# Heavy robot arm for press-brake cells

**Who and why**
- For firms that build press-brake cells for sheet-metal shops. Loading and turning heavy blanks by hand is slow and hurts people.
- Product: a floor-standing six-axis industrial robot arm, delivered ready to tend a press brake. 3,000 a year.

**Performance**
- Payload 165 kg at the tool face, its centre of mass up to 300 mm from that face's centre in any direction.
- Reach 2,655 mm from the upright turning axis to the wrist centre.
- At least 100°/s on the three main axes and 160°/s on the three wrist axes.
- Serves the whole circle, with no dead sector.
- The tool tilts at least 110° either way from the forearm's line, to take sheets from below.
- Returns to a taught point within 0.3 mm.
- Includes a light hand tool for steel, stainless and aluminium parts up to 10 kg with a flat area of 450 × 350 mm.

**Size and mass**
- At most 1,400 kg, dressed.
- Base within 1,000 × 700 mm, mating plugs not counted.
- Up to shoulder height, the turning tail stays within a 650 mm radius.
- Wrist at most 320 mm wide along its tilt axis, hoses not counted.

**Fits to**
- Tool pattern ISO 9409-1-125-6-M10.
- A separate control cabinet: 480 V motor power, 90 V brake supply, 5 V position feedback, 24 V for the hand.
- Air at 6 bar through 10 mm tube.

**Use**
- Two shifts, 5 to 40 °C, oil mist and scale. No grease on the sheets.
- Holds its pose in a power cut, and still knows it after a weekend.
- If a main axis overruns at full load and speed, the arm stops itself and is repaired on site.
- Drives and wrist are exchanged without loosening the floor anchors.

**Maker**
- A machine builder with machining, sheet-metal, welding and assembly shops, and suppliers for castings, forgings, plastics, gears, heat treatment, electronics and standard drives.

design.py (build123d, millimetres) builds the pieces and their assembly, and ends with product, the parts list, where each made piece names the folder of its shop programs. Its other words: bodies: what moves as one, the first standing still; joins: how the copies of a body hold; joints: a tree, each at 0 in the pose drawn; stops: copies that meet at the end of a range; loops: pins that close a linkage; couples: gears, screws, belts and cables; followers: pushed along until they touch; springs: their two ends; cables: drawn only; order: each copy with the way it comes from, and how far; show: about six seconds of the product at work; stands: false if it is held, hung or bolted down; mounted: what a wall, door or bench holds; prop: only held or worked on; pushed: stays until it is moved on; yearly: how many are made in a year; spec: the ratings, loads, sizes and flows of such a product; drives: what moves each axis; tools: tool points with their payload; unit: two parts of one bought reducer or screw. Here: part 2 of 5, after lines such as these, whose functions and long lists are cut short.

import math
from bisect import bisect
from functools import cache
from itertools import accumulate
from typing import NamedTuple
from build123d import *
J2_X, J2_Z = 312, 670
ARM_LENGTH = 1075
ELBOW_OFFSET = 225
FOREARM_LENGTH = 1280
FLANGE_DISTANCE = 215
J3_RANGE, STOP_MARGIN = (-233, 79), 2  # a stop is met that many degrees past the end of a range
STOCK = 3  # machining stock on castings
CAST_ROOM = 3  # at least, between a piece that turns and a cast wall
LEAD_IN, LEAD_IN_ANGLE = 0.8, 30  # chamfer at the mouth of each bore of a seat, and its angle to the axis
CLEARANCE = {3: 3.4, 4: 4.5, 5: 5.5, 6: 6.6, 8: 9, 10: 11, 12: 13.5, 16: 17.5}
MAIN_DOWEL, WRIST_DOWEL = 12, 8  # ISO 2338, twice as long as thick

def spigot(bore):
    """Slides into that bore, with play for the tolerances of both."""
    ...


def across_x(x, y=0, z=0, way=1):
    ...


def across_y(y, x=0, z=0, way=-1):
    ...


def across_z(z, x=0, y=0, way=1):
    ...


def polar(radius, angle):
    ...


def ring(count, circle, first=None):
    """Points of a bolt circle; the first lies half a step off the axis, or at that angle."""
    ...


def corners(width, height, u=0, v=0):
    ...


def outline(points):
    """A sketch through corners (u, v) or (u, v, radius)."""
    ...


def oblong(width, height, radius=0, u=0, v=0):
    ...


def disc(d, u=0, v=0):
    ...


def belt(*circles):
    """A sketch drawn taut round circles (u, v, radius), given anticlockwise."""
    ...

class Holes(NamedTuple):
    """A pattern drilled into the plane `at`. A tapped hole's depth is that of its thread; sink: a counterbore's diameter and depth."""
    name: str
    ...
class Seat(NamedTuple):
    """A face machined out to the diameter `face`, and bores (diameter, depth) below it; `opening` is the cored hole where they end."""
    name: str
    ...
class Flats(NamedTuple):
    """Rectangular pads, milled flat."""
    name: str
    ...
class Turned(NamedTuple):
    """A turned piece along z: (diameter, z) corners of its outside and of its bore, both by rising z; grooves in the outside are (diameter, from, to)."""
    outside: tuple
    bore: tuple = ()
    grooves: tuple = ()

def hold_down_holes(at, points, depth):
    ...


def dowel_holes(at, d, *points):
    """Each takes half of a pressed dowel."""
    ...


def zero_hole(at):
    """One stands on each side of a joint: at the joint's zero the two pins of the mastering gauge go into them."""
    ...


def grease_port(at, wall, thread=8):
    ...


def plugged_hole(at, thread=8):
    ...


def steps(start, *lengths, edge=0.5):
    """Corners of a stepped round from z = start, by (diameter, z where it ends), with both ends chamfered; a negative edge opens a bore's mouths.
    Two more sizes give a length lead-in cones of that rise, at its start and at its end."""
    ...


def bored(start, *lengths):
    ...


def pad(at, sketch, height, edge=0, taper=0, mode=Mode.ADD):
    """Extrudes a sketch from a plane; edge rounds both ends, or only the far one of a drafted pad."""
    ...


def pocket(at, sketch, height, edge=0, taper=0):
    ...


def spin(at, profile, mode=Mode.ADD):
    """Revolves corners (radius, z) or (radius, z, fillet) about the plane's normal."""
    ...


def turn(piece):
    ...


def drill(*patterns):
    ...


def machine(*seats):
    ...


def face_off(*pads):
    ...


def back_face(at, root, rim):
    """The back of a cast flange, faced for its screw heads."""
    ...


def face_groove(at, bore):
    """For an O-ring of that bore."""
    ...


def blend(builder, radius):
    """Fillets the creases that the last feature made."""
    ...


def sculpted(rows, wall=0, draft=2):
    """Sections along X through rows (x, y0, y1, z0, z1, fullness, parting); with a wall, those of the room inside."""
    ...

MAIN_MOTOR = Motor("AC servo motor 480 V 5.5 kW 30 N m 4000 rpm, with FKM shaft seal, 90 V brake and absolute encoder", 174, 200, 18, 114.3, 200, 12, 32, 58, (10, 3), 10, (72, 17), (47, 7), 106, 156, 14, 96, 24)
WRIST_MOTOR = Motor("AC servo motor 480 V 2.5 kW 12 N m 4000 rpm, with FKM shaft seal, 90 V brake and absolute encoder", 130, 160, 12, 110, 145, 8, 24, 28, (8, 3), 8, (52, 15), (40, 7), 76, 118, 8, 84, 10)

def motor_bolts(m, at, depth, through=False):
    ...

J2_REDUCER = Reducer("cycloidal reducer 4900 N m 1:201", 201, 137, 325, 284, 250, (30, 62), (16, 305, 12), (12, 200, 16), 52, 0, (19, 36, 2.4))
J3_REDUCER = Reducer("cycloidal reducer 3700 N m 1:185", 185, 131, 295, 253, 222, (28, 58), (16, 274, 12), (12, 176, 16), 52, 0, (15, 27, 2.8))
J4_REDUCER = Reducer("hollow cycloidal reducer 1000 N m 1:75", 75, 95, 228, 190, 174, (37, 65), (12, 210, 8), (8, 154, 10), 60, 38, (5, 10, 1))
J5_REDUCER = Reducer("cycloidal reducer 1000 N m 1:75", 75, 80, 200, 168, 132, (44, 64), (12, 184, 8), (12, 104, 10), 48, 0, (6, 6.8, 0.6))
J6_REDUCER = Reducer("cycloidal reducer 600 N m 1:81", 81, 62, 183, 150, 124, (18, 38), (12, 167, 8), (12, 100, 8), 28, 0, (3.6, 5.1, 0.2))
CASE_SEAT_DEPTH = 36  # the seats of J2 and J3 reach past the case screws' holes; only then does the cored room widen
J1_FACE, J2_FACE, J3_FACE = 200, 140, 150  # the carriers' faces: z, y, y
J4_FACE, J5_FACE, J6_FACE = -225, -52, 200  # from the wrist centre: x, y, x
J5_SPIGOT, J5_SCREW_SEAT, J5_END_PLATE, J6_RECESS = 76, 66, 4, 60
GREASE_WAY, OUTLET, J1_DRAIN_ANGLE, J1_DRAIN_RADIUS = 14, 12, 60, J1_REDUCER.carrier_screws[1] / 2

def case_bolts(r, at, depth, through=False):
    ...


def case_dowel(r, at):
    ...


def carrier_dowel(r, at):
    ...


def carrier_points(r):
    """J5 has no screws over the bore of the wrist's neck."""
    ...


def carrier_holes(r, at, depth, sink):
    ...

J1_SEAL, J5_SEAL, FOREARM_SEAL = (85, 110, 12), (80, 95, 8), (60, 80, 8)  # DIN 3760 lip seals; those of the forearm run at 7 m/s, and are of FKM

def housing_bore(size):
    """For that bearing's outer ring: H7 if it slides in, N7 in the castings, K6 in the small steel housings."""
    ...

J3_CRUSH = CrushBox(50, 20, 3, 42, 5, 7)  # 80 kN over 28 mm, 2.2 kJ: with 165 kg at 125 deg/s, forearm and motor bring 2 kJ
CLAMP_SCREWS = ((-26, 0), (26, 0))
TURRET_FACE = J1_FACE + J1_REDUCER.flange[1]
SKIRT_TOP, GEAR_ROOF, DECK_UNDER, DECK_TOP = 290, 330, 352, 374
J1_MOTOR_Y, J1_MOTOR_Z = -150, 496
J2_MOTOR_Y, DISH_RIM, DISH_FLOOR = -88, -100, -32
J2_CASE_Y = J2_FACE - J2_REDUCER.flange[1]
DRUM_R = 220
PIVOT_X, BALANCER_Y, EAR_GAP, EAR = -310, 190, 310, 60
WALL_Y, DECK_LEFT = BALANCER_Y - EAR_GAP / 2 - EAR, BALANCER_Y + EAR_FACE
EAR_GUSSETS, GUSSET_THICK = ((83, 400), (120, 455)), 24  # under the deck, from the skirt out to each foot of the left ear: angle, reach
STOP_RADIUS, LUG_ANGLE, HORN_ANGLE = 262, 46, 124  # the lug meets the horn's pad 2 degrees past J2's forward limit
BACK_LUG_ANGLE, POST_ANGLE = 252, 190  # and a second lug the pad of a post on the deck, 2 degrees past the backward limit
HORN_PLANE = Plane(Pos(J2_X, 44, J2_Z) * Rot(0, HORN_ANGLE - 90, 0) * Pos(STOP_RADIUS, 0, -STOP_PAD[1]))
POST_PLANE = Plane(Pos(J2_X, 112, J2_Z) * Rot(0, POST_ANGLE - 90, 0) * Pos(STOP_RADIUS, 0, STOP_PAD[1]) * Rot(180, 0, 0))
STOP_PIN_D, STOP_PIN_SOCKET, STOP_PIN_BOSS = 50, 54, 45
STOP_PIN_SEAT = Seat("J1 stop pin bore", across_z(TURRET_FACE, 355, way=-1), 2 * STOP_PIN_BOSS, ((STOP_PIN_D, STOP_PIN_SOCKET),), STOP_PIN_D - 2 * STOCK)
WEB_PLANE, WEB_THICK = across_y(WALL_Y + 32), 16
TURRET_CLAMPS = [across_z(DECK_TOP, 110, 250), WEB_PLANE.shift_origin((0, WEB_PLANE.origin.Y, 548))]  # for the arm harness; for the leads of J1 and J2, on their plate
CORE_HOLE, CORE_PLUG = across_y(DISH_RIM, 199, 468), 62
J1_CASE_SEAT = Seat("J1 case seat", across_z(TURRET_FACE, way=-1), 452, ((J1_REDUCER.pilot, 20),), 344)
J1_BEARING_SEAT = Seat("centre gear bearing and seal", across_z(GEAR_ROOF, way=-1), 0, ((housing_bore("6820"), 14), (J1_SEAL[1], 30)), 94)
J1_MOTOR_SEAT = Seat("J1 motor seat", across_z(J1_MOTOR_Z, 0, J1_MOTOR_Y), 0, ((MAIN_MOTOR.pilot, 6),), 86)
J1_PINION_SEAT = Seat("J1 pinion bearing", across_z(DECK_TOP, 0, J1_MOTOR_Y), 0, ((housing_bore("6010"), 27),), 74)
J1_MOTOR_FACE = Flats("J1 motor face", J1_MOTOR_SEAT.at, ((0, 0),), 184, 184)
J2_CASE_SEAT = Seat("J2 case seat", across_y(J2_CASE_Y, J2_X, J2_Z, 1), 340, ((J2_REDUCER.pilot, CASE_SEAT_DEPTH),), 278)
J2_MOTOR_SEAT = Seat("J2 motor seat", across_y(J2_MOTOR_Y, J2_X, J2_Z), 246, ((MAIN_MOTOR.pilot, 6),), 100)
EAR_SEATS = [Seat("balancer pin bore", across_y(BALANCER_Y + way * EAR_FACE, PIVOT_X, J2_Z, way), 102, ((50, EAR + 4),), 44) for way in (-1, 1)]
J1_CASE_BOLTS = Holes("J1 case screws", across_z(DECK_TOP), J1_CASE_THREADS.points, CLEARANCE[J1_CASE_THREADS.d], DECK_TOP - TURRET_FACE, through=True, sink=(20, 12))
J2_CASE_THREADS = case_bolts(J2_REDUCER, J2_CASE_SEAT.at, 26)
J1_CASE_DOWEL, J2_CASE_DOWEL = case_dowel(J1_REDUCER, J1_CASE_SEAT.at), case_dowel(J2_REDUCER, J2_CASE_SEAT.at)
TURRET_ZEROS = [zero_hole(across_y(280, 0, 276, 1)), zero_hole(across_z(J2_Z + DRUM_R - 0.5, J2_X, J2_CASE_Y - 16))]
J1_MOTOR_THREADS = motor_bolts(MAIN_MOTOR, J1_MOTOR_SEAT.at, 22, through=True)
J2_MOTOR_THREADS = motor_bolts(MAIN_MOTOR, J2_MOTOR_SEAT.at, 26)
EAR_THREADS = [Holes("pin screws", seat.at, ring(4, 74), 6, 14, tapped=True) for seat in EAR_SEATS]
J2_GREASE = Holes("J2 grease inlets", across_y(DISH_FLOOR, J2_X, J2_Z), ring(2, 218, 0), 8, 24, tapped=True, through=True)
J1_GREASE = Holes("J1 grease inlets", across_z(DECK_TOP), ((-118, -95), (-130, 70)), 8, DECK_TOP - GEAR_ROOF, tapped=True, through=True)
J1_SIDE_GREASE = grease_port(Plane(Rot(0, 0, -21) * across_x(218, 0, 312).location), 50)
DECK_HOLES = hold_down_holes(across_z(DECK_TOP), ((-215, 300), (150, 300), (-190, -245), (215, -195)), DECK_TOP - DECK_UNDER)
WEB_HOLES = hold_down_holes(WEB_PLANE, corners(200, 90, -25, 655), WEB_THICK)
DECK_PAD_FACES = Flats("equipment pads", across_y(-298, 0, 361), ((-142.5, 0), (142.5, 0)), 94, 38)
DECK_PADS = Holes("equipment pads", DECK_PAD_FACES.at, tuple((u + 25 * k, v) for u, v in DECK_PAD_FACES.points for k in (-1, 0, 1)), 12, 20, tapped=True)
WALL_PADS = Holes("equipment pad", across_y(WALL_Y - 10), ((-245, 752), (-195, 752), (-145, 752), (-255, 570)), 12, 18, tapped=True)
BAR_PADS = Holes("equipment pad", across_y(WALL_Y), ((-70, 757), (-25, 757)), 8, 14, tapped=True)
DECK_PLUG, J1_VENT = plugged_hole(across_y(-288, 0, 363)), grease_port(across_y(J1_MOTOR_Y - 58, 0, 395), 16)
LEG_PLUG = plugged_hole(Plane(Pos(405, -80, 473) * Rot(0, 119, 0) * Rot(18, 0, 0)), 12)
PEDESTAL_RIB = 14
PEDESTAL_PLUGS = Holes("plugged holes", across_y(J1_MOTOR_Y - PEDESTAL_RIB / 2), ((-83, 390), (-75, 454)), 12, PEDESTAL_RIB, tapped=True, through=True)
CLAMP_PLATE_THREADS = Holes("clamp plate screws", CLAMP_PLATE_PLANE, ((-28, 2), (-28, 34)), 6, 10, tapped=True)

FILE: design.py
STOP_PAD_THREADS = [Holes("stop pad's stud", at, ((0, 0),), 10, 18, tapped=True) for at in (HORN_PLANE, POST_PLANE)]
TURRET_CLAMP_THREADS = [Holes("harness clamp", at, CLAMP_SCREWS, 6, depth, tapped=True) for at, depth in zip(TURRET_CLAMPS, (12, 10))]


def shoulder_outline(radius):
    """The shoulder drum with the leg that it stands on."""
    return belt((J2_X, J2_Z, radius), (165, DECK_TOP + 6, 24), (radius / 2 + 236, DECK_TOP + 6, 24))


@cache
def turret_casting():
    shoulder, pedestal = across_y(0, J2_X, J2_Z, 1), across_z(0, 0, J1_MOTOR_Y)
    with BuildPart() as turret:
        # shoulder drum, leg and stop horn
        loft([across_y(y) * shoulder_outline(r) for y, r in ((DISH_RIM, 166), (-20, 202), (J2_CASE_Y - 2, DRUM_R))])
        fillet(turret.faces().sort_by(Axis.Y)[0].edges(), 6)
        pad(LEG_PLUG.at, disc(26), -26, 1.5)
        pad(TURRET_ZEROS[1].at, oblong(40, 48, 6, 0, -12), -12, 2)  # land of the J2 zero mark
        horn = [(HORN_PLANE.location * Pos(u, 0, w)).position for u, w in ((-90, 0), (35, 0), (35, -24))]
        pad(across_y(J2_CASE_Y - 3), outline([(horn[0].X, horn[0].Z), (330, 415), (horn[2].X, horn[2].Z, 10), (horn[1].X, horn[1].Z, 7)]), 62, 3)
        post = [(POST_PLANE.location * Pos(u, 0, w)).position for u, w in ((42, 0), (-32, 0), (-32, -26))]
        pad(across_y(J2_CASE_Y - 8), outline([(post[0].X, post[0].Z), (336, post[0].Z), (post[2].X, post[2].Z, 8), (post[1].X, post[1].Z, 4)]), -74, 3)
        # right wall, with its window over the cable tube
        pad(across_y(WALL_Y), outline([(200, DECK_UNDER + 4), (290, 842), (95, 832, 80), (-10, 778, 80), (-280, 778, 25), (-385, 665, 55), (-290, 590, 30),
                                       (-290, 478, 12), (-232, 470, 15), (-232, DECK_UNDER + 4), (-150, DECK_UNDER + 4), (-175, 735, 60), (125, 735, 85), (125, DECK_UNDER + 4)]), -EAR, 7)
        pad(across_y(WALL_Y - 10), outline([(-95, 772, 6), (-270, 772, 12), (-250, 680, 40), (-283, 585, 30), (-283, 484, 8), (-176, 484, 8), (-188, 738, 30), (-95, 738, 6)]), -25, 4)
        pocket(across_y(WALL_Y), outline([(20, 772, 12), (108, 742, 10), (158, 814, 10), (95, 812, 30)]), -22, 4, 8)
        pad(WEB_PLANE, oblong(340, 230, 0, -25, 640), -WEB_THICK)
        pocket(across_y(WALL_Y + EAR), outline([(-192, 760, 12), (-266, 760, 12), (-266, 490, 12), (-215, 485, 10), (-215, DECK_TOP + 2, 12), (-168, DECK_TOP + 2, 12)]), 24, 5, 3)
        # left ear
        left = across_y(BALANCER_Y + EAR_GAP / 2)
        pad(left, belt((PIVOT_X, J2_Z, 56), (-218, DECK_TOP + 12, 26), (30, DECK_TOP + 12, 30)), -EAR, 7)
        pocket(left.offset(-EAR), outline([(-262, 632, 16), (-205, 400, 16), (5, 400, 16)]), 36, 6, 5)
        for seat in EAR_SEATS:
            pad(seat.at.offset(STOCK), disc(98), -20)
        # deck, drum, skirt and ribs
        pad(across_z(DECK_UNDER), outline([(-215, -288, 20), (185, -288, 40), (375, -112, 40), (385, 90, 40), (130, DECK_LEFT, 60), (-255, DECK_LEFT, 25), (-255, -45, 40), (-215, -95, 40)]), DECK_TOP - DECK_UNDER, 2.5)
        for point in DECK_PAD_FACES.points:
            pad(DECK_PAD_FACES.at.offset(STOCK), oblong(DECK_PAD_FACES.width - 4, DECK_PAD_FACES.height - 4, 6, *point), -48, 3)
        spin(Plane.XY, [(0, TURRET_FACE - STOCK), (223, TURRET_FACE - STOCK), (224, TURRET_FACE + 2), (280, TURRET_FACE + 2, 4), (279, SKIRT_TOP, 6), (216, SKIRT_TOP, 8), (214, DECK_UNDER + 4), (0, DECK_UNDER + 4)])
        pad(across_z(TURRET_FACE + 2), belt((240, 0, 84), (STOP_PIN_SEAT.at.origin.X, 0, STOP_PIN_BOSS + 4)), SKIRT_TOP - TURRET_FACE - 2, 3)  # tab for the J1 stop pin
        pad(J1_SIDE_GREASE.at, disc(24), -8, 1.5)
        pad(across_z(SKIRT_TOP - 10), belt((200, 0, 34), (STOP_PIN_SEAT.at.origin.X, 0, STOP_PIN_BOSS)), 42, 5)  # its boss, and the spine that ties this to the drum
        pad(across_z(TURRET_FACE + 3, STOP_PIN_SEAT.at.origin.X), disc(2 * STOP_PIN_BOSS - 6), -3 - STOCK, taper=5)
        pocket(STOP_PIN_SEAT.at.offset(STOCK), disc(STOP_PIN_SEAT.opening), -STOP_PIN_SOCKET - 4 * STOCK)
        for angle, top in ((-125, 276), (-55, 276), (-30, 335), (-13, 368), (4, 372), (50, 276), (130, 276)):
            pad(Plane(Rot(0, 0, angle) * across_y(8).location), outline([(200, SKIRT_TOP - 5), (266, SKIRT_TOP - 5), (top, DECK_UNDER + 5), (200, DECK_UNDER + 5)]), 16, 4)
        for angle, reach in EAR_GUSSETS:
            pad(Plane(Rot(0, 0, angle) * across_y(GUSSET_THICK / 2).location), outline([(200, TURRET_FACE + 4), (274, TURRET_FACE + 4), (reach, DECK_UNDER + 5), (200, DECK_UNDER + 5)]), GUSSET_THICK, 4)
        for x in (152, 246):
            pad(across_x(x - 7), outline([(DISH_RIM + 15, DECK_TOP - 5), (DISH_RIM + 15, 540), (DISH_RIM - 42, DECK_TOP - 5)]), 14, 4)
        # J1 motor pedestal
        spin(pedestal, [(0, SKIRT_TOP - 5), (105, SKIRT_TOP - 5), (103, DECK_TOP - 2), (75, DECK_TOP - 2), (58, DECK_TOP + 3, 8), (58, J1_MOTOR_Z - 32, 12), (80, J1_MOTOR_Z - 18), (0, J1_MOTOR_Z - 18)])
        pad(J1_MOTOR_SEAT.at.offset(STOCK), oblong(180, 180, 14), -STOCK - J1_MOTOR_THREADS.depth)
        pad(PEDESTAL_PLUGS.at, outline([(-50, DECK_TOP - 5), (-50, J1_MOTOR_Z - 15), (-86, J1_MOTOR_Z - 15), (-100, DECK_TOP - 5)]), -PEDESTAL_RIB, 4)
        # dish round the J2 motor
        spin(shoulder, [(0, DISH_RIM - 50), (150, DISH_RIM - 50), (148, DISH_RIM), (138, DISH_FLOOR, 18), (0, DISH_FLOOR)], Mode.SUBTRACT)
        pad(J2_MOTOR_SEAT.at.offset(STOCK), oblong(180, 180, 14), J2_MOTOR_Y - DISH_FLOOR - 2 * STOCK)
        # cored rooms
        spin(shoulder, [(0, DISH_RIM), (50, DISH_RIM), (50, -70), (70, -8, 10), (146, -8, 10), (146, J2_CASE_Y - CASE_SEAT_DEPTH - 4), (139, J2_CASE_Y - CASE_SEAT_DEPTH + 4),
                        (139, J2_CASE_Y + 5), (0, J2_CASE_Y + 5)], Mode.SUBTRACT)
        spin(shoulder, [(139, J2_CASE_Y - 10), (168, J2_CASE_Y - 10), (167, J2_CASE_Y + STOCK), (139, J2_CASE_Y + STOCK)])
        pocket(across_y(DISH_RIM + 20), outline([(160, DECK_TOP + 8, 15), (325, DECK_TOP + 8, 15), (418, 528, 10), (340, 500, 60), (255, 505, 60), (160, 560, 15)]), -136, 8)
        spin(shoulder, [(160, -24, 8), (185, -24, 8), (200, 52, 8), (169, 52, 6), (160, 34, 10)], Mode.SUBTRACT)
        pocket(across_x(100, -52, 445), disc(48), 70)
        pocket(CORE_HOLE, disc(CORE_PLUG), -40)
        spin(Plane.XY, [(0, TURRET_FACE - 5), (172, TURRET_FACE - 5), (170, GEAR_ROOF, 10), (59, GEAR_ROOF), (59, GEAR_ROOF + 11), (52, GEAR_ROOF + 11), (52, GEAR_ROOF + 27),
                        (47, GEAR_ROOF + 27), (47, DECK_TOP + 2), (0, DECK_TOP + 2)], Mode.SUBTRACT)
        pocket(pedestal.offset(SKIRT_TOP + 16), disc(150, 0, -15), 42, 8)
        narrow, wide = J1_PINION_SEAT.opening / 2, J1_MOTOR_SEAT.opening / 2  # the cone between them leads the pinion's bearing in
        spin(pedestal, [(0, SKIRT_TOP - 4), (narrow, SKIRT_TOP - 4), (narrow, DECK_TOP - 5), (wide, DECK_TOP + 1), (wide, J1_MOTOR_Z + 6), (0, J1_MOTOR_Z + 6)], Mode.SUBTRACT)
        for seat in EAR_SEATS:
            pocket(seat.at.offset(STOCK), disc(seat.opening), -EAR - 10)
    return turret.part


def make_turret():
    with BuildPart() as turret:
        add(turret_casting())
        face_off(J1_MOTOR_FACE, DECK_PAD_FACES)
        machine(J1_CASE_SEAT, J1_BEARING_SEAT, J1_MOTOR_SEAT, J1_PINION_SEAT, STOP_PIN_SEAT, J2_CASE_SEAT, J2_MOTOR_SEAT, *EAR_SEATS)
        drill(J1_CASE_BOLTS, J2_CASE_THREADS, J1_MOTOR_THREADS, J2_MOTOR_THREADS, *EAR_THREADS, J1_GREASE, J2_GREASE, DECK_HOLES, WEB_HOLES, DECK_PADS, WALL_PADS, BAR_PADS,
              DECK_PLUG, LEG_PLUG, PEDESTAL_PLUGS, J1_VENT, J1_SIDE_GREASE, CLAMP_PLATE_THREADS, *STOP_PAD_THREADS, *TURRET_CLAMP_THREADS, J1_CASE_DOWEL, J2_CASE_DOWEL, *TURRET_ZEROS)
    return turret.part


# ---------------------------------------------------------------- lower arm (x from J2 to J3, y forward, z along both axes)
ARM_PARTING, ARM_WALL, ARM_INNER = 236, 11, 168
ARM_ROWS = [(0, -180, 178, 150, 300, 6, ARM_PARTING), (90, -166, 180, 150, 303, 6, ARM_PARTING), (210, -116, 180, 156, 308, 6, ARM_PARTING), (330, -82, 176, ARM_INNER, 310, 6, ARM_PARTING),
            (520, -72, 170, ARM_INNER, 310, 6, ARM_PARTING), (720, -78, 163, ARM_INNER, 306, 6, ARM_PARTING), (880, -114, 156, ARM_INNER, 298, 6, ARM_PARTING),
            (990, -154, 158, ARM_INNER, 292, 6, ARM_PARTING), (ARM_LENGTH, -168, 160, ARM_INNER, 290, 6, ARM_PARTING)]
HUB_WEB = 34
CRANK, CLEVIS_GAP, CLEVIS_INNER, CLEVIS_OUTER = 220, 52, 128, 258
CLEVIS_BOSS, ROD_PIN_SHOULDER = 44, 50  # the cast cheeks stand back: the eye runs between a milled boss on the inner one and the shoulder of its pin
ARM_WINDOWS, ARM_WINDOW = ((370, 64), (690, 56)), (170, 64)  # the harness enters and leaves here
ARM_CLAMPS = [Plane((235, 64, 318), x_dir=(0, 1, 0), z_dir=(0, 0, 1)), Plane((830, 56, 318), x_dir=(0, 1, 0), z_dir=(0, 0, 1))]
# the J3 stop: a steel block keyed into a slot, with a crush box at each side
J3_STOP_RADIUS, J3_STOP_ANGLE, STOP_BLOCK, STOP_KEYED, STOP_LEDGE = 213, 7, (56, 32, 32), 12, 12
STOP_SCREWS = ((-14, 0), (14, 0))
J3_STOP_PLANE = Plane(Pos(ARM_LENGTH, 0, ARM_INNER - 6) * Rot(0, 0, J3_STOP_ANGLE) * Pos(-J3_STOP_RADIUS, 0) * Rot(180, 0, 0))
J3_STOP_SEAT = Flats("stop seat", J3_STOP_PLANE, ((0, 0),), STOP_BLOCK[0] + 6, STOP_BLOCK[1] + 2 * STOP_LEDGE + 8)
SLOT_CORNER = 7
J3_STOP_SLOT = Flats("stop block's slot", J3_STOP_PLANE.offset(-STOP_KEYED), ((0, 0),), STOP_BLOCK[0] + 2 * SLOT_CORNER, STOP_BLOCK[1] + 0.1)
J3_CRUSH_THREADS = [J3_CRUSH.thread(Plane(J3_STOP_PLANE.location * Rot(0, 0, angle) * Pos(STOP_BLOCK[1] / 2, 0))) for angle in (-90, 90)]
J2_CARRIER_SEAT = Seat("J2 carrier seat", across_z(J2_FACE - 7, way=-1), 276, ((J2_REDUCER.carrier, 7),), 150)
J3_CARRIER_SEAT = Seat("J3 carrier seat", across_z(J3_FACE - 7, ARM_LENGTH, way=-1), 248, ((J3_REDUCER.carrier, 7),), 126)
J2_HEAD_SEAT = Seat("J2 screw face", across_z(J2_FACE + HUB_WEB), 236, (), 164)
J3_HEAD_SEAT = Seat("J3 screw face", across_z(J3_FACE + HUB_WEB, ARM_LENGTH), 212, (), 140)
J2_ARM_BOLTS = carrier_holes(J2_REDUCER, J2_HEAD_SEAT.at, HUB_WEB, 0)
J3_ARM_BOLTS = carrier_holes(J3_REDUCER, J3_HEAD_SEAT.at, HUB_WEB, 0)
ARM_DOWELS = [carrier_dowel(J2_REDUCER, across_z(J2_FACE, way=-1)), carrier_dowel(J3_REDUCER, across_z(J3_FACE, ARM_LENGTH, way=-1))]
ARM_DOWEL_SEATS = [Seat("dowel hole", Plane(holes.at.location * Pos(*holes.points[0])), 0, ((holes.d, holes.depth),), 0) for holes in ARM_DOWELS]
ARM_ZEROS = [zero_hole(across_x(DRUM_R - 1.5, 0, 94)), zero_hole(across_y(-174.5, ARM_LENGTH, 108))]
CLEVIS_SEAT = Seat("outer bore of the rod pin", across_z(CLEVIS_OUTER, 0, -CRANK), 84, ((ROD_PIN_SHOULDER, CLEVIS_OUTER - BALANCER_Y - CLEVIS_GAP / 2),), ROD_PIN_SHOULDER - 0.5)
CLEVIS_THRUST = Seat("boss and inner bore of the rod pin", across_z(BALANCER_Y - CLEVIS_GAP / 2, 0, -CRANK), CLEVIS_BOSS + 4, ((35, BALANCER_Y - CLEVIS_GAP / 2 - CLEVIS_INNER + 2),), 34.5)
CLEVIS_HOLES = [Holes("rod pin", seat.at.offset(STOCK), ((0, 0),), seat.opening, seat.bores[0][1] + STOCK + 0.5, through=seat is CLEVIS_SEAT) for seat in (CLEVIS_SEAT, CLEVIS_THRUST)]
CLEVIS_THREADS = Holes("pin screws", CLEVIS_SEAT.at, ring(3, 65, 30), 6, 14, tapped=True)
ARM_CLAMP_THREADS = [Holes("harness clamp", at, CLAMP_SCREWS, 6, 14, tapped=True) for at in ARM_CLAMPS]
HUB_HOLES = [hold_down_holes(heads.at.offset(-5), ring(4, seat.face + 12), HUB_WEB - 2) for seat, heads in ((J2_CARRIER_SEAT, J2_HEAD_SEAT), (J3_CARRIER_SEAT, J3_HEAD_SEAT))]
HUB_OUTLETS = [grease_port(seat.at.offset(-5), HUB_WEB - 12, OUTLET) for seat in (J2_HEAD_SEAT, J3_HEAD_SEAT)]  # the grease of J2 and J3 leaves here
J3_STOP_THREADS = Holes("stop block screws", J3_STOP_SLOT.at, STOP_SCREWS, 12, 22, tapped=True, through=True)
RIB_PLUGS = Holes("plugged holes", across_z(ARM_INNER - 42, 290, 65, -1), ((0, -30), (0, 30)), 8, 12, tapped=True)
POCKET_PAD = Holes("equipment pad", across_z(ARM_INNER - 18, 244, 60, -1), ((0, 0),), 8, 10, tapped=True)
ARM_FLAT, FLAT_SINK, FLAT_RAMP = (380, 720), 5, 40  # between the hubs the inner face is flat, and set back


def flatten_arm(wall=0):
    (start, end), floor = ARM_FLAT, ARM_INNER + FLAT_SINK + wall
    pocket(across_y(200), outline([(start - 2 * FLAT_RAMP, floor - 2 * FLAT_SINK), (end + 2 * FLAT_RAMP, floor - 2 * FLAT_SINK), (end, floor), (start, floor)]), 400)


@cache
def arm_skin():
    with BuildPart() as arm:
        add(Solid.make_loft(sculpted(ARM_ROWS)))
        flatten_arm()
        for seat, heads, radius, flare, skirt, outer in ((J2_CARRIER_SEAT, J2_HEAD_SEAT, 192, DRUM_R - 2, J2_CASE_Y + 5, 312), (J3_CARRIER_SEAT, J3_HEAD_SEAT, 178, 174, J3_CASE_Y + 5, 304)):
            hub, face, web = across_z(0, seat.at.origin.X), seat.at.origin.Z, heads.at.origin.Z
            spin(hub, [(0, skirt), (flare, skirt, 4), (flare + 1, face, 40), (radius, ARM_PARTING, 40), (radius - 4, outer, 18), (0, outer)])
            spin(hub, [(0, skirt - 1), (flare - 16, skirt - 1), (flare - 18, face + 4, 4), (seat.face / 2 - 1, face + 4), (seat.face / 2 - 2, face - STOCK), (seat.bores[0][0] / 2 - STOCK, face - STOCK),
                       (seat.bores[0][0] / 2 - STOCK - 1, face + 7 - STOCK), (seat.opening / 2 + 2, face + 7 - STOCK), (seat.opening / 2, face + 14), (0, face + 14)], Mode.SUBTRACT)
            spin(hub, [(0, outer + 1), (radius - 22, outer + 1), (radius - 23, web - 5, 20), (heads.face / 2 - 1, web - 5), (heads.face / 2 - 2, web + STOCK),
                       (heads.opening / 2 + 2, web + STOCK), (heads.opening / 2 + 1, web - 5), (0, web - 5)], Mode.SUBTRACT)
        # clevis for the balancer's rod
        pocket(CLEVIS_SEAT.at.offset(STOCK), disc(CLEVIS_SEAT.face + 2), 60)
        clevis = outline([(-125, -128), (0, -CRANK - 72, 44), (125, -118), (0, -172, 150)])
        pad(across_z(ARM_PARTING), clevis, CLEVIS_INNER - ARM_PARTING, taper=1.5)
        pad(across_z(ARM_PARTING), clevis, CLEVIS_OUTER - 3 - ARM_PARTING, taper=1.5)
        pad(CLEVIS_SEAT.at.offset(-6), disc(CLEVIS_SEAT.face - 4), 6 + STOCK, taper=3)
        # J2 stop lug with the rib that backs it
        lug = Plane(Pos(0, 0, ARM_PARTING) * Rot(0, 0, LUG_ANGLE))
        pad(lug, outline([(222, 4, 12), (212, -66, 12), (286, -56, 16), (300, 4, 12)]), 20 - ARM_PARTING, 5, 1.5)
        pad(Plane(Pos(0, 0, J2_CASE_Y + 8) * Rot(0, 0, BACK_LUG_ANGLE)), outline([(208, 0), (288, 0, 6), (280, 44, 14), (196, 78)]), 54, 3)
        pad(across_z(ARM_INNER + 20), outline([(196, -34, 14), (318, -16, 24), (312, 150, 24), (196, 156, 14), (196, 114, 14), (266, 96, 8), (266, 20, 8), (196, 16, 14)]), -62, 5, 6)
        pad(POCKET_PAD.at, disc(24), -16, 2)
        pad(J3_STOP_SLOT.at, oblong(STOP_BLOCK[0] + 2, STOP_BLOCK[1] + 2 * STOP_LEDGE + 4, 8), STOP_KEYED + STOCK, taper=5)
        for at in ARM_CLAMPS:
            pad(at.offset(-22), oblong(84, 46, 12), 22, 2, 5)
    return arm.part


@cache
def arm_room():
    with BuildPart() as room:
        add(Solid.make_loft(sculpted(ARM_ROWS[1:8], ARM_WALL)))
        flatten_arm(ARM_WALL)
        for x, d in ((0, 384), (ARM_LENGTH, 348)):
            pocket(Plane.XY, disc(d, x), 400)
        pocket(J3_STOP_PLANE, oblong(100, 80, 16), -STOP_KEYED - J3_STOP_THREADS.depth, 6)  # the wall is thicker behind the J3 stop
        for x, y in ARM_WINDOWS:
            pad(across_z(270, x, y), oblong(*ARM_WINDOW, 30), 80, taper=3)
    return room.part


def clevis_slot():
    with BuildPart() as slot:
        pad(across_z(BALANCER_Y - CLEVIS_GAP / 2 - STOCK), outline([(-190, -310), (170, -310), (170, -140), (0, -176, 170), (-190, -120)]), CLEVIS_GAP + 2 * STOCK)
        pocket(CLEVIS_THRUST.at.offset(STOCK), disc(CLEVIS_BOSS), -2 * STOCK)
    return slot.part


def make_lower_arm():
    with BuildPart() as arm:
        add(arm_skin())
        add([arm_room(), clevis_slot()], mode=Mode.SUBTRACT)
        face_off(J3_STOP_SEAT)
        pocket(J3_STOP_SLOT.at, oblong(J3_STOP_SLOT.width, J3_STOP_SLOT.height, SLOT_CORNER), STOP_KEYED)
        machine(J2_CARRIER_SEAT, J3_CARRIER_SEAT, J2_HEAD_SEAT, J3_HEAD_SEAT, CLEVIS_SEAT, CLEVIS_THRUST, *ARM_DOWEL_SEATS)
        drill(J2_ARM_BOLTS, J3_ARM_BOLTS, *CLEVIS_HOLES, CLEVIS_THREADS, *ARM_CLAMP_THREADS, *HUB_HOLES, *HUB_OUTLETS, J3_STOP_THREADS, *J3_CRUSH_THREADS, *ARM_ZEROS, RIB_PLUGS, POCKET_PAD)
    return arm.part


# ---------------------------------------------------------------- elbow housing (origin on J3, x along the forearm)
J3_CASE_Y, J3_MOTOR_Y, NOSE_Y = J3_FACE - J3_REDUCER.flange[1], -105, 80
J3_ROOM_FLOOR = J3_FACE - J3_REDUCER.length - CAST_ROOM  # cored, behind the turning carrier
GEARBOX_BACK, GEARBOX_FRONT = 135, 248
GEAR_ROOM_BACK, NECK_ROOM_BACK, GEAR_ROOM_FRONT = 158, 161, 214  # the front wall keeps the holes of the forearm's screws blind
# the neck carries the forearm's moment: the gearbox's back wall runs into the nose by a fillet, a web ties it to the J3 drum, and a ledge to the J3 motor pad
NECK_BACK, NOSE_TOP, NECK_FILLET = GEARBOX_BACK + 2, 82, 9
NECK_WEB_Y, NECK_WEB_THICK, NECK_WEB_FILLET = 76, 48, 30
LEDGE_UNDER, LEDGE_WIDTH = 74, 42
WRIST_CENTRES = 96
WRIST_MOTOR_PLACES = [polar(WRIST_CENTRES, angle) for angle in (45, 135, 225)]  # J4, J5, J6, round the forearm's axis
FOREARM_PILOT, FOREARM_RING, FOREARM_PCD, ELBOW_TOP = 170, 180, 244, 366
JUNCTION = across_y(-NOSE_Y, 172, 2)
JUNCTION_SIZE, JUNCTION_DEPTH = (128, 140), 135
HARNESS_INLET, INLET_WINDOW, INLET_FRAME = across_x(GEARBOX_FRONT, 22, 2), (56, 76), (78, 112, 18)  # the window passes the harness with its plugs on
INLET_FACE = Flats("harness inlet", HARNESS_INLET, ((0, 0),), INLET_FRAME[0] + 8, INLET_FRAME[1] + 8)
INLET_THREADS = Holes("inlet frame screws", HARNESS_INLET, corners(44, 96), 5, 13, tapped=True)
J3_CASE_SEAT = Seat("J3 case seat", across_y(J3_CASE_Y, way=1), 310, ((J3_REDUCER.pilot, CASE_SEAT_DEPTH),), 246)
J3_MOTOR_SEAT = Seat("J3 motor seat", across_y(J3_MOTOR_Y), 244, ((MAIN_MOTOR.pilot, 6),), 100)
FOREARM_SEAT = Seat("forearm seat", across_x(GEARBOX_FRONT, 0, ELBOW_OFFSET), 276, ((FOREARM_PILOT, 10),), 150)
WRIST_MOTOR_FACE = Flats("wrist motor face", across_x(GEARBOX_BACK, 0, ELBOW_OFFSET, -1), tuple((y, -z) for y, z in WRIST_MOTOR_PLACES), 125, 125)
WRIST_MOTOR_SEATS = [Seat("wrist motor seat", across_x(GEARBOX_BACK, y, ELBOW_OFFSET + z, -1), 0, ((WRIST_MOTOR.pilot, 6),), 88) for y, z in WRIST_MOTOR_PLACES]
# the stop lug meets a crush box squarely past either end of J3's range; buttresses back it as high as they pass under the boxes
ELBOW_LUG_TOP, BUTTRESS_TOP, BUTTRESS_FILLET, ELBOW_LUG_SPAN = ARM_INNER - 5, 136, 5, (188, 245)
BUTTRESS, BUTTRESS_FOOT = (20, (186, 240), 3), (54, (174, 240), 12)  # they spread toward their foot: how far they stand out of the lug's flanks, their span from J3, their corners' radius
ELBOW_LUG_PLANE = Plane(across_y(NOSE_Y - 12).location * Rot(0, 0, 90 - J3_STOP_ANGLE + sum(J3_RANGE) / 2))
ELBOW_LUG_FLANK = math.radians(180 - (J3_RANGE[1] - J3_RANGE[0]) / 2 - STOP_MARGIN)
ELBOW_FOOT = Seat("tooling foot", across_y(138, 186, 300, 1), 86, (), 0)  # with the stop lug, the casting stands on it for boring; then it is milled off
ELBOW_FOOT_STOCK = ELBOW_LUG_TOP - ELBOW_FOOT.at.origin.Y
J3_CASE_THREADS = case_bolts(J3_REDUCER, J3_CASE_SEAT.at, 28)
J3_CASE_DOWEL, ELBOW_DOWEL = case_dowel(J3_REDUCER, J3_CASE_SEAT.at), dowel_holes(FOREARM_SEAT.at, MAIN_DOWEL, (FOREARM_PCD / 2, 0))
ELBOW_ZERO = zero_hole(across_x(-164.5, 78, way=-1))
J3_MOTOR_THREADS = motor_bolts(MAIN_MOTOR, J3_MOTOR_SEAT.at, 26)
WRIST_MOTOR_THREADS = [motor_bolts(WRIST_MOTOR, seat.at, 15) for seat in WRIST_MOTOR_SEATS]
FOREARM_THREADS = Holes("forearm screws", FOREARM_SEAT.at, ring(10, FOREARM_PCD), 12, 24, tapped=True)

ELBOW_PAD = Holes("equipment pad", across_z(ELBOW_TOP), corners(67, 70, 189), 10, 15, tapped=True)
JUNCTION_THREADS = Holes("junction cover screws", JUNCTION, corners(JUNCTION_SIZE[0] - 16, JUNCTION_SIZE[1] - 16), 6, 13, tapped=True)
SPLITTER_THREADS = Holes("splitter screws", JUNCTION.offset(-JUNCTION_DEPTH), ((31, -32), (31, 32)), 6, 14, tapped=True)
STAY_THREADS = Holes("harness stay screws", ELBOW_FOOT.at, ((-22, 0), (22, 0)), 8, 16, tapped=True)
CHEEK_PAD = Holes("equipment pad", across_y(-NOSE_Y - 5, 138, -94), ((-16, 0), (16, 0)), 6, 12, tapped=True)
CHEEK_PLUG = plugged_hole(across_y(-NOSE_Y, 108, -116))
J3_GREASE = Holes("J3 grease inlets", across_y(-NOSE_Y), ((-20, -102), (20, -102), (-94, 30), (94, 30)), 8, 18, tapped=True, through=True)  # two more than the grease needs, to screw the casting to the mill
GEARBOX_GREASE = Holes("gearbox grease ports", across_x(NECK_BACK, 0, ELBOW_OFFSET, -1), ((26, 50), (50, 26)), 8, 21, tapped=True, through=True)


def elbow_lug_outline(wider=0, span=ELBOW_LUG_SPAN, corner=2):
    flank = [(r, r * math.tan(ELBOW_LUG_FLANK) - (STOP_BLOCK[1] / 2 + J3_CRUSH.length) / math.cos(ELBOW_LUG_FLANK) + wider) for r in span]
    return outline([*((r, -half, corner) for r, half in flank), *((r, half, corner) for r, half in flank[::-1])])


@cache
def elbow_casting():
    axis, gearbox = across_y(0, way=1), across_x(NECK_BACK, 0, ELBOW_OFFSET)
    with BuildPart() as elbow:
        spin(axis, [(0, 10), (160, 10, 20), (165, J3_CASE_Y - 2, 4), (153, J3_CASE_Y - 2), (152, J3_CASE_Y + STOCK), (0, J3_CASE_Y + STOCK)])
        pad(across_y(-NOSE_Y), outline([(-118, NOSE_TOP, 40), (-118, -138, 95), (110, -138, 90), (GEARBOX_FRONT, -83, 24), (238, 130, 12), (NECK_BACK, 130, 12), (NECK_BACK, NOSE_TOP, NECK_FILLET)]), -2 * NOSE_Y, 10)
        pad(J3_MOTOR_SEAT.at.offset(STOCK), oblong(176, 168, 12), -45)
        pad(gearbox, outline([(136, 136, 22), (-136, 136, 22), (-136, -136, 22), (70, -136, 20), (136, -40, 60)]), 97, 6)
        pad(across_y(NECK_WEB_Y), outline([(60, 145), (100, 70), (156, 70), (156, 185), (NECK_BACK, 185), (NECK_BACK, 120, NECK_WEB_FILLET)]), NECK_WEB_THICK, 6)  # web
        ledge = outline([(80, LEDGE_UNDER), (232, LEDGE_UNDER, 8), (232, 110), (NECK_BACK, 110), (NECK_BACK, NOSE_TOP, NECK_FILLET), (80, NOSE_TOP)])
        pad(J3_MOTOR_SEAT.at.offset(-STOCK), ledge, -LEDGE_WIDTH, 3)
        spin(FOREARM_SEAT.at, [(0, -50), (126, -50), (135, -30, 20), (135, STOCK), (0, STOCK)])
        for seat in WRIST_MOTOR_SEATS:
            pad(seat.at.offset(STOCK), oblong(124, 124, 10), -14)
        pad(ELBOW_PAD.at, oblong(88, 96, 10, 189), -15)
        pad(CHEEK_PAD.at.offset(-12), oblong(56, 22, 10), 12, 2, 5)
        pad(across_z(-132, 40, -10, -1), oblong(44, 36, 6), 20, 3, 10)  # casting boss
        pad(HARNESS_INLET.offset(STOCK), oblong(INLET_FRAME[0] + 4, INLET_FRAME[1] + 4, 10), -16)
        loft([ELBOW_LUG_PLANE * elbow_lug_outline(*BUTTRESS_FOOT), ELBOW_LUG_PLANE.offset(ELBOW_LUG_PLANE.origin.Y - BUTTRESS_TOP) * elbow_lug_outline(*BUTTRESS)], ruled=True)
        blend(elbow, BUTTRESS_FILLET)
        pad(ELBOW_LUG_PLANE, elbow_lug_outline(), ELBOW_LUG_PLANE.origin.Y - ELBOW_LUG_TOP)
        pad(ELBOW_FOOT.at.offset(-8), oblong(76, 44, 12), 8 + ELBOW_FOOT_STOCK, 3, 5)
        # cored rooms
        pocket(JUNCTION, oblong(JUNCTION_SIZE[0] - 32, JUNCTION_SIZE[1] - 32, 16), -JUNCTION_DEPTH, 3, 2)
        pocket(HARNESS_INLET.offset(STOCK), oblong(*INLET_WINDOW, 10), -45)
        pocket(across_x(NECK_ROOM_BACK), outline([(-58, 40, 10), (50, 40, 10), (50, 130, 10), (-58, 98, 10)]), GEAR_ROOM_FRONT - NECK_ROOM_BACK, 6)
        pocket(across_y(-58), outline([(116, -40, 8), (116, -119, 8), (215, -80, 8), (215, -40, 8)]), -59, 6)
        pocket(across_y(-20), outline([(146, -36, 8), (112, -120, 8), (222, -77, 8), (222, -22, 8)]), -72, 6)
        spin(axis, [(0, 6), (143, 6, 14), (143, 60), (0, 60)])  # 12 mm of wall and floor between the cables and the J3 grease
        spin(axis, [(0, -110), (50, -110), (50, J3_ROOM_FLOOR), (114, J3_ROOM_FLOOR), (131, 25, 6), (131, J3_CASE_Y - CASE_SEAT_DEPTH - 2), (123, J3_CASE_Y - CASE_SEAT_DEPTH + 6),
                    (123, J3_CASE_Y + 5), (0, J3_CASE_Y + 5)], Mode.SUBTRACT)
        pocket(across_y(16 - NOSE_Y), outline([(-102, 68, 26), (-102, -120, 80), (100, -120, 80), (100, 68, 26)]), -90, 6)
        pocket(across_x(GEAR_ROOM_BACK, 0, ELBOW_OFFSET), belt(*[(y, z, 45) for y, z in WRIST_MOTOR_PLACES], (62, -28, 46)), GEAR_ROOM_FRONT - GEAR_ROOM_BACK, 5)
        pocket(FOREARM_SEAT.at.offset(STOCK), disc(FOREARM_SEAT.opening), -40)
        for seat in WRIST_MOTOR_SEATS:
            pocket(seat.at.offset(STOCK), disc(seat.opening), -34)
    return elbow.part


def make_elbow_housing():
    with BuildPart() as elbow:
        add(elbow_casting())
        face_off(WRIST_MOTOR_FACE, INLET_FACE)
        machine(J3_CASE_SEAT, J3_MOTOR_SEAT, FOREARM_SEAT, *WRIST_MOTOR_SEATS)
        face_groove(FOREARM_SEAT.at, FOREARM_RING)
        pocket(ELBOW_FOOT.at, disc(ELBOW_FOOT.face), ELBOW_FOOT_STOCK)
        drill(J3_CASE_THREADS, J3_MOTOR_THREADS, *WRIST_MOTOR_THREADS, FOREARM_THREADS, ELBOW_PAD, JUNCTION_THREADS, SPLITTER_THREADS, J3_GREASE, GEARBOX_GREASE,
              INLET_THREADS, STAY_THREADS, CHEEK_PAD, CHEEK_PLUG, J3_CASE_DOWEL, ELBOW_DOWEL, ELBOW_ZERO)
    return elbow.part


# ---------------------------------------------------------------- forearm (x from J3, along J4)
FOREARM_END, FOREARM_FLANGE, FOREARM_TOP = FOREARM_LENGTH + J4_FACE - J4_REDUCER.flange[1], 22, 82
FOREARM_ROWS = [(262, -102, 102, -102, 102, 2, 0), (305, -80, 80, -86, 86, 2.3, 0), (380, -68, 68, -78, 78, 3, 0), (620, -67, 67, -76, 76, 3, 0),
                (850, -67, 67, -74, 74, 3, 0), (905, -76, 76, -80, 80, 2.3, 0), (945, -92, 92, -92, 92, 2, 0)]
FOREARM_RIM, FOREARM_ROOT, FOREARM_SIDE, SPIGOT_LENGTH = 270, 218, 65, 8
FOREARM_BEARING_SEAT = Seat("J4 tube bearing and seal", across_x(GEARBOX_FRONT - SPIGOT_LENGTH, way=-1), 180, ((housing_bore("6012"), 18), (FOREARM_SEAL[1], 30)), 70)
J4_CASE_SEAT = Seat("J4 case seat", across_x(FOREARM_END), 229, ((J4_REDUCER.pilot, 24),), 180)
J4_WALL = (931, 944)  # closes the J4 reducer's grease room
GUIDE_PLAY = 0.5  # until the wrist's splines lift them clear, the front end of each drive tube rests in a guide with this much play
J4_SEAL_SEAT = Seat("J4 grease seal and tube guide", across_x(J4_WALL[1]), 0, ((FOREARM_SEAL[1], 10), (FOREARM_SEAL[0] + GUIDE_PLAY, 14)), 54)
RETAINER = (146, 89, 3)  # outside, bore, thickness
RETAINER_THREADS = Holes("retainer screws", FOREARM_BEARING_SEAT.at, ring(4, 134), 5, 11, tapped=True)
FOREARM_BOLTS = Holes("forearm screws", across_x(GEARBOX_FRONT + FOREARM_FLANGE), FOREARM_THREADS.points, CLEARANCE[12], FOREARM_FLANGE, through=True)
J4_CASE_THREADS = case_bolts(J4_REDUCER, J4_CASE_SEAT.at, 19)
FOREARM_DOWEL = Holes("dowel", FOREARM_BOLTS.at, ELBOW_DOWEL.points, MAIN_DOWEL + 0.1, FOREARM_FLANGE, through=True)
J4_CASE_DOWEL, FOREARM_ZERO = case_dowel(J4_REDUCER, J4_CASE_SEAT.at), zero_hole(across_z(114, FOREARM_END - 8))
FOREARM_PAD_X = [422.5 + 170 * k for k in range(3)]
FOREARM_PADS = Holes("equipment pads", across_z(FOREARM_TOP), tuple((x, y) for x in FOREARM_PAD_X for y in (-22.5, 22.5)), 10, 15, tapped=True)
J4_INLET, J4_OUTLET = (grease_port(across_z(way * 114, 962, way=way), 26) for way in (-1, 1))


@cache
def forearm_skin():
    start, back = GEARBOX_FRONT - STOCK, FOREARM_BOLTS.at.origin.X + STOCK
    with BuildPart() as forearm:
        add(Solid.make_loft(sculpted(FOREARM_ROWS)))
        for side in (-1, 1):  # a flat band runs along each side
            pocket(across_z(-60), oblong(530, 200, 80, 615, side * (FOREARM_SIDE + 100)), 120)
        spin(across_x(0), [(0, start - SPIGOT_LENGTH), (FOREARM_PILOT / 2 + STOCK, start - SPIGOT_LENGTH), (FOREARM_PILOT / 2 + STOCK, start), (FOREARM_RIM / 2, start),
                           (FOREARM_RIM / 2, back), (102, back, 8), (82, 292), (0, 294)])
        spin(across_x(0), [(0, 890), (60, 892), (108, 946, 14), (108, 952), (114, 953, 3), (114, FOREARM_END + STOCK), (0, FOREARM_END + STOCK)])
        for x in FOREARM_PAD_X:
            pad(across_z(FOREARM_TOP - 22, x), oblong(36, 76, 15), 22, 2, 6)
    return forearm.part


def forearm_room():
    with BuildPart() as room:
        spin(across_x(0), [(0, 236), (44, 236), (44, 255), (35, 255), (35, 274), (58, 274, 6), (64, 258, 8), (86, 258, 10), (56, 350, 120), (56, 890, 20), (77, J4_WALL[0], 6),
                           *((J4_SEAL_SEAT.opening / 2, x) for x in J4_WALL), (90, J4_WALL[1], 8), (90, FOREARM_END + 4), (0, FOREARM_END + 4)])
    return room.part


def make_forearm():
    nose = spigot(FOREARM_PILOT) / 2
    with BuildPart() as forearm:
        add(forearm_skin())
        add(forearm_room(), mode=Mode.SUBTRACT)
        spin(across_x(GEARBOX_FRONT), [(nose, 0), (140, 0), (140, -15), (nose - LEAD_IN, -15), (nose - LEAD_IN, -SPIGOT_LENGTH), (nose, LEAD_IN - SPIGOT_LENGTH)], Mode.SUBTRACT)
        back_face(FOREARM_BOLTS.at, FOREARM_ROOT, FOREARM_RIM)
        machine(FOREARM_BEARING_SEAT, J4_CASE_SEAT, J4_SEAL_SEAT)
        drill(FOREARM_BOLTS, J4_CASE_THREADS, FOREARM_PADS, RETAINER_THREADS, FOREARM_DOWEL, J4_CASE_DOWEL, FOREARM_ZERO, J4_INLET, J4_OUTLET)
    return forearm.part


def make_bearing_retainer():
    outside, bore, thick = RETAINER
    with BuildPart() as retainer:
        pad(Plane.XY, disc(outside), thick)
        pocket(Plane.XY, disc(bore), thick)
        drill(Holes("screws", across_z(thick), RETAINER_THREADS.points, CLEARANCE[5], thick, through=True))
    return retainer.part


# ---------------------------------------------------------------- wrist castings (origin at the wrist centre, y along J5)
WRIST_FLANGE, NECK_ROOT, NECK_R, HEAD_R, HEAD_SIDE = 184, 132, 48, 62, 52
LAY_X, BRIDGE_R = 104, 34  # the lay shaft's distance from J5; the boss round it
GEAR_FLOOR, GEAR_RIM = 89, 109
J5_CASE_Y, J6_CASE_X = J5_FACE - J5_REDUCER.flange[0], J6_FACE - J6_REDUCER.flange[1]
CROSS_NOSE, CROSS_RING, LAY_BODY, LAY_FLANGE, HOLDER_SEAT, HOLDER_FLANGE = 50, 68, 45, (63, 6), 74, (104, 12)
SIDE_GEAR_Y = GEAR_FLOOR - 3  # where both cartridges end
HOLDER_RECESS = HOLDER_FLANGE[1] + 0.5  # the pinion holder stays clear of the J4 carrier
J4_CARRIER_SEAT = Seat("J4 carrier and pinion holder seats", across_x(J4_FACE - 6, way=-1), WRIST_FLANGE + 6, ((J4_REDUCER.carrier, 6), (HOLDER_FLANGE[0] + 1, 6 + HOLDER_RECESS), (HOLDER_SEAT, 62)), 68)
J5_CARRIER_SEAT = Seat("J5 carrier seat", across_y(J5_FACE), 138, ((J5_SPIGOT, 8),), 70)
TRUNNION_SEAT = Seat("trunnion bore", across_y(HEAD_SIDE, way=1), 86, ((CROSS_NOSE, 24),), 44)
WRIST_BOLTS = carrier_holes(J4_REDUCER, across_x(J4_FACE + 22), 22, 0)
HOLDER_THREADS = Holes("pinion holder screws", across_x(J4_FACE + HOLDER_RECESS, way=-1), ring(6, 89), 6, 17, tapped=True)
J5_CARRIER_THREADS = Holes("J5 carrier screws", J5_CARRIER_SEAT.at, carrier_points(J5_REDUCER), 10, 25, tapped=True)
CROSS_THREADS = Holes("cartridge screws", TRUNNION_SEAT.at, ring(6, 60), 5, 13, tapped=True)
J4_CARRIER_DOWEL, J5_CARRIER_DOWEL = carrier_dowel(J4_REDUCER, across_x(J4_FACE, way=-1)), carrier_dowel(J5_REDUCER, J5_CARRIER_SEAT.at)
WRIST_ZEROS = [zero_hole(across_z(WRIST_FLANGE / 2, J4_FACE + 10)), zero_hole(across_z(HEAD_R, 0, HEAD_SIDE - 12))]
J5_OUTLET = grease_port(across_x(HEAD_R), 23)
J5_CASE_SEAT = Seat("J5 case seat", across_y(J5_CASE_Y), 226, ((J5_REDUCER.pilot, 40),), 162)
J6_CASE_SEAT = Seat("J6 case seat", across_x(J6_CASE_X), 190, ((J6_REDUCER.pilot, 17),), 130)
SUPPORT_SEAT = Seat("support bearing and seal", across_y(GEAR_FLOOR, way=1), 0, ((housing_bore("6816"), 14), (J5_SEAL[1], 25)), 87)
LAY_SEAT = Seat("lay shaft cartridge bore", across_y(GEAR_FLOOR, LAY_X, way=1), 0, ((LAY_FLANGE[0] + 1, GEAR_FLOOR - SIDE_GEAR_Y + LAY_FLANGE[1]), (LAY_BODY, 60)), 38)
LAY_THREADS = Holes("cartridge screws", across_y(SIDE_GEAR_Y - LAY_FLANGE[1], LAY_X, way=1), ring(4, 54), 4, 10, tapped=True)
GEAR_RIM_FACE = Flats("gear cover face", across_y(GEAR_RIM, way=1), ((40, 0),), 246, 166)
J5_CASE_THREADS = case_bolts(J5_REDUCER, J5_CASE_SEAT.at, 18)
J6_CASE_THREADS = case_bolts(J6_REDUCER, J6_CASE_SEAT.at, 17)
J5_CASE_DOWEL, J6_CASE_DOWEL = case_dowel(J5_REDUCER, J5_CASE_SEAT.at), case_dowel(J6_REDUCER, J6_CASE_SEAT.at)
TILT_ZEROS = [zero_hole(across_z(79.5, 0, 74)), zero_hole(across_z(93, J6_CASE_X - 8))]
RING_HOLES = hold_down_holes(J5_CASE_SEAT.at.offset(-2), ((107, -69), (107, 69)), 36)
J6_INLET, J6_OUTLET = (grease_port(Plane(Rot(angle, 0, 0) * Pos(140, 0, 93)), 29) for angle in (30, 150))
GEAR_FLOOR_HOLES = Holes("hold-down holes, plugged afterwards", SUPPORT_SEAT.at, ((-50, -31), (-50, 31)), 8, GEAR_FLOOR - HEAD_SIDE - 6, tapped=True, through=True)
GEAR_COVER_THREADS = Holes("gear cover screws", GEAR_RIM_FACE.at, (*(polar(75, a) for a in (80, 147, 213, 280)), *((LAY_X + polar(51, a)[0], polar(51, a)[1]) for a in (-50, 50))), 4, 10, tapped=True)


@cache
def wrist_casting():
    face, back = J4_CARRIER_SEAT.at.origin.X - STOCK, WRIST_BOLTS.at.origin.X + STOCK
    neck_room = LARGE_MITRE.tip / 2 + CAST_ROOM  # the J5 mitre gear slides through the neck, and turns at its end
    with BuildPart() as wrist:
        spin(across_x(0), [(0, face), (WRIST_FLANGE / 2, face), (WRIST_FLANGE / 2, back), (61, back, 5), (NECK_R, -150, 60), (NECK_R, -40, 20), (53.5, -33), (0, -33)])
        spin(across_y(0, way=1), [(0, J5_FACE - STOCK), (66, J5_FACE - STOCK), (66, -44, 3), (HEAD_R, -40, 3), (HEAD_R, HEAD_SIDE - 2, 1.5), (41, HEAD_SIDE - 2), (40, HEAD_SIDE + STOCK), (0, HEAD_SIDE + STOCK)])
        # cored rooms
        spin(across_x(0), [(0, face), (83, face), (82, J4_FACE - STOCK), (34, J4_FACE - STOCK), (34, -174), (neck_room, -168), (neck_room, -30), (33, -24), (0, -24)], Mode.SUBTRACT)
        spin(across_y(0, way=1), [(0, -60), (35, -60), (35, -47), (40, -46), (40, 31, 8), (22, 31), (22, 60), (0, 60)], Mode.SUBTRACT)
    return wrist.part


def make_wrist_body():
    with BuildPart() as wrist:
        add(wrist_casting())
        back_face(WRIST_BOLTS.at, NECK_ROOT, WRIST_FLANGE)
        machine(J4_CARRIER_SEAT, J5_CARRIER_SEAT, TRUNNION_SEAT)
        face_groove(TRUNNION_SEAT.at, CROSS_RING)
        drill(WRIST_BOLTS, HOLDER_THREADS, J5_CARRIER_THREADS, CROSS_THREADS, J4_CARRIER_DOWEL, J5_CARRIER_DOWEL, *WRIST_ZEROS, J5_OUTLET)
    return wrist.part


def gear_case_outline(inset=0):
    return belt((0, 0, 80 - inset), (LAY_X, 0, 56 - inset))


@cache
def tilt_casting():
    inner = HEAD_SIDE + 6
    with BuildPart() as tilt:
        spin(across_x(0), [(0, 76), (18, 76), (50, 100), (93, 129, 8), (93, J6_CASE_X + STOCK), (0, J6_CASE_X + STOCK)])
        pad(across_y(-inner - 10), disc(2 * BRIDGE_R, LAY_X), -2 * inner - 20)  # bridge
        pad(across_y(-inner), belt((0, 0, 111), (138, -48, 18), (138, 48, 18)), -J5_CASE_Y - inner - 2, 4)
        pad(J5_CASE_SEAT.at.offset(STOCK), disc(212), -10)
        pad(across_y(GEAR_RIM + STOCK), gear_case_outline(), GEAR_RIM + STOCK - inner, 10, 1.5)
        # cored rooms
        pocket(across_y(GEAR_RIM + STOCK), gear_case_outline(10), GEAR_RIM + STOCK - GEAR_FLOOR, 2, 1.5)
        pocket(J5_CASE_SEAT.at.offset(STOCK), disc(J5_CASE_SEAT.opening), -43)
        spin(across_x(0), [(0, 110), (28, 110), (34, 135), (65, 135), (65, J6_CASE_X - 14), (72, J6_CASE_X - 14), (72, J6_CASE_X + 5), (0, J6_CASE_X + 5)], Mode.SUBTRACT)
        pocket(across_y(31, LAY_X), disc(50), 58, 6)
        pocket(across_y(0, LAY_X + 8), disc(32), 72, 6)
        pocket(SUPPORT_SEAT.at, disc(SUPPORT_SEAT.opening), -40)
        pocket(LAY_SEAT.at, disc(LAY_SEAT.opening), -65)
    return tilt.part


def make_tilt_housing():
    with BuildPart() as tilt:
        add(tilt_casting())
        face_off(GEAR_RIM_FACE)
        machine(J5_CASE_SEAT, J6_CASE_SEAT, SUPPORT_SEAT, LAY_SEAT)
        drill(J5_CASE_THREADS, J6_CASE_THREADS, GEAR_COVER_THREADS, LAY_THREADS, RING_HOLES, GEAR_FLOOR_HOLES, J5_CASE_DOWEL, J6_CASE_DOWEL, *TILT_ZEROS, J6_INLET, J6_OUTLET)
    return tilt.part


# ---------------------------------------------------------------- wrist covers and tool flange
GEAR_COVER, GASKET, GASKET_FITTED = 5, 1, 0.8
COVER_SKIRT, COVER_SEAT, COVER_HEIGHT = 19, 28, 51
ROUND_COVER = Turned(((221, 0), (222, 0.5), (222, 33), (208, 40), (164, 40), (140, COVER_HEIGHT)),
                     ((201.2, 0), (200.2, 0.5), (200.2, COVER_SKIRT), (J5_REDUCER.pilot + 2, COVER_SKIRT), (J5_REDUCER.pilot, COVER_SKIRT + 1.5),
                      (J5_REDUCER.pilot, COVER_SEAT), (163, COVER_SEAT), (162, 31), (140, 38), (0, 38), (0, COVER_HEIGHT)))
ROUND_COVER_BOLTS = Holes("case screws", across_z(40), ring(*J5_REDUCER.case_screws[:2]), CLEARANCE[8], 40 - COVER_SKIRT, through=True, sink=(17, 7.5))
J5_INLET = grease_port(across_z(COVER_HEIGHT), COVER_HEIGHT - 38)
GEAR_INLET, GEAR_OUTLET = (grease_port(across_z(GEAR_COVER, x), GEAR_COVER) for x in (LAY_X + 30, -54))
FLANGE_THICK = FLANGE_DISTANCE - J6_FACE
TOOL_FLANGE = Turned(steps(-3, (spigot(J6_RECESS), 0), (160, FLANGE_THICK), edge=1), bored(-3, (40, FLANGE_THICK - 8), (80, FLANGE_THICK)))  # ISO 9409-1-125-6-M10
FLANGE_BOLTS = carrier_holes(J6_REDUCER, across_z(FLANGE_THICK), FLANGE_THICK, 8.5)
TOOL_THREADS = Holes("tool screws", across_z(FLANGE_THICK), ring(6, 125, 0), 10, FLANGE_THICK, tapped=True, through=True)
TOOL_DOWEL = Holes("tool dowel", across_z(FLANGE_THICK), (polar(62.5, 30),), 10, 9, reamed=True)
J6_CARRIER_DOWEL, FLANGE_ZERO = carrier_dowel(J6_REDUCER, across_z(0, way=-1)), zero_hole(across_x(80, 0, FLANGE_THICK / 2))


def make_round_cover():
    with BuildPart() as cover:
        turn(ROUND_COVER)
        drill(ROUND_COVER_BOLTS, J5_INLET)
    return cover.part


def gear_cover_blank():
    with BuildPart() as cover:
        pad(Plane.XY, gear_case_outline(), GEAR_COVER)
        drill(Holes("screws", across_z(GEAR_COVER), GEAR_COVER_THREADS.points, CLEARANCE[4], GEAR_COVER, through=True))
    return cover.part


def make_gear_cover():
    with BuildPart() as cover:
        add(gear_cover_blank())
        drill(GEAR_INLET, GEAR_OUTLET)
    return cover.part


def make_cover_gasket():
    with BuildPart() as gasket:
        pad(Plane.XY, gear_case_outline(), GASKET)
        pocket(Plane.XY, gear_case_outline(11), GASKET)
        drill(Holes("screws", across_z(GASKET), GEAR_COVER_THREADS.points, CLEARANCE[4], GASKET, through=True))
    return gasket.part


def make_tool_flange():
    with BuildPart() as flange:
        turn(TOOL_FLANGE)
        drill(FLANGE_BOLTS, TOOL_THREADS, TOOL_DOWEL, J6_CARRIER_DOWEL, FLANGE_ZERO)
    return flange.part
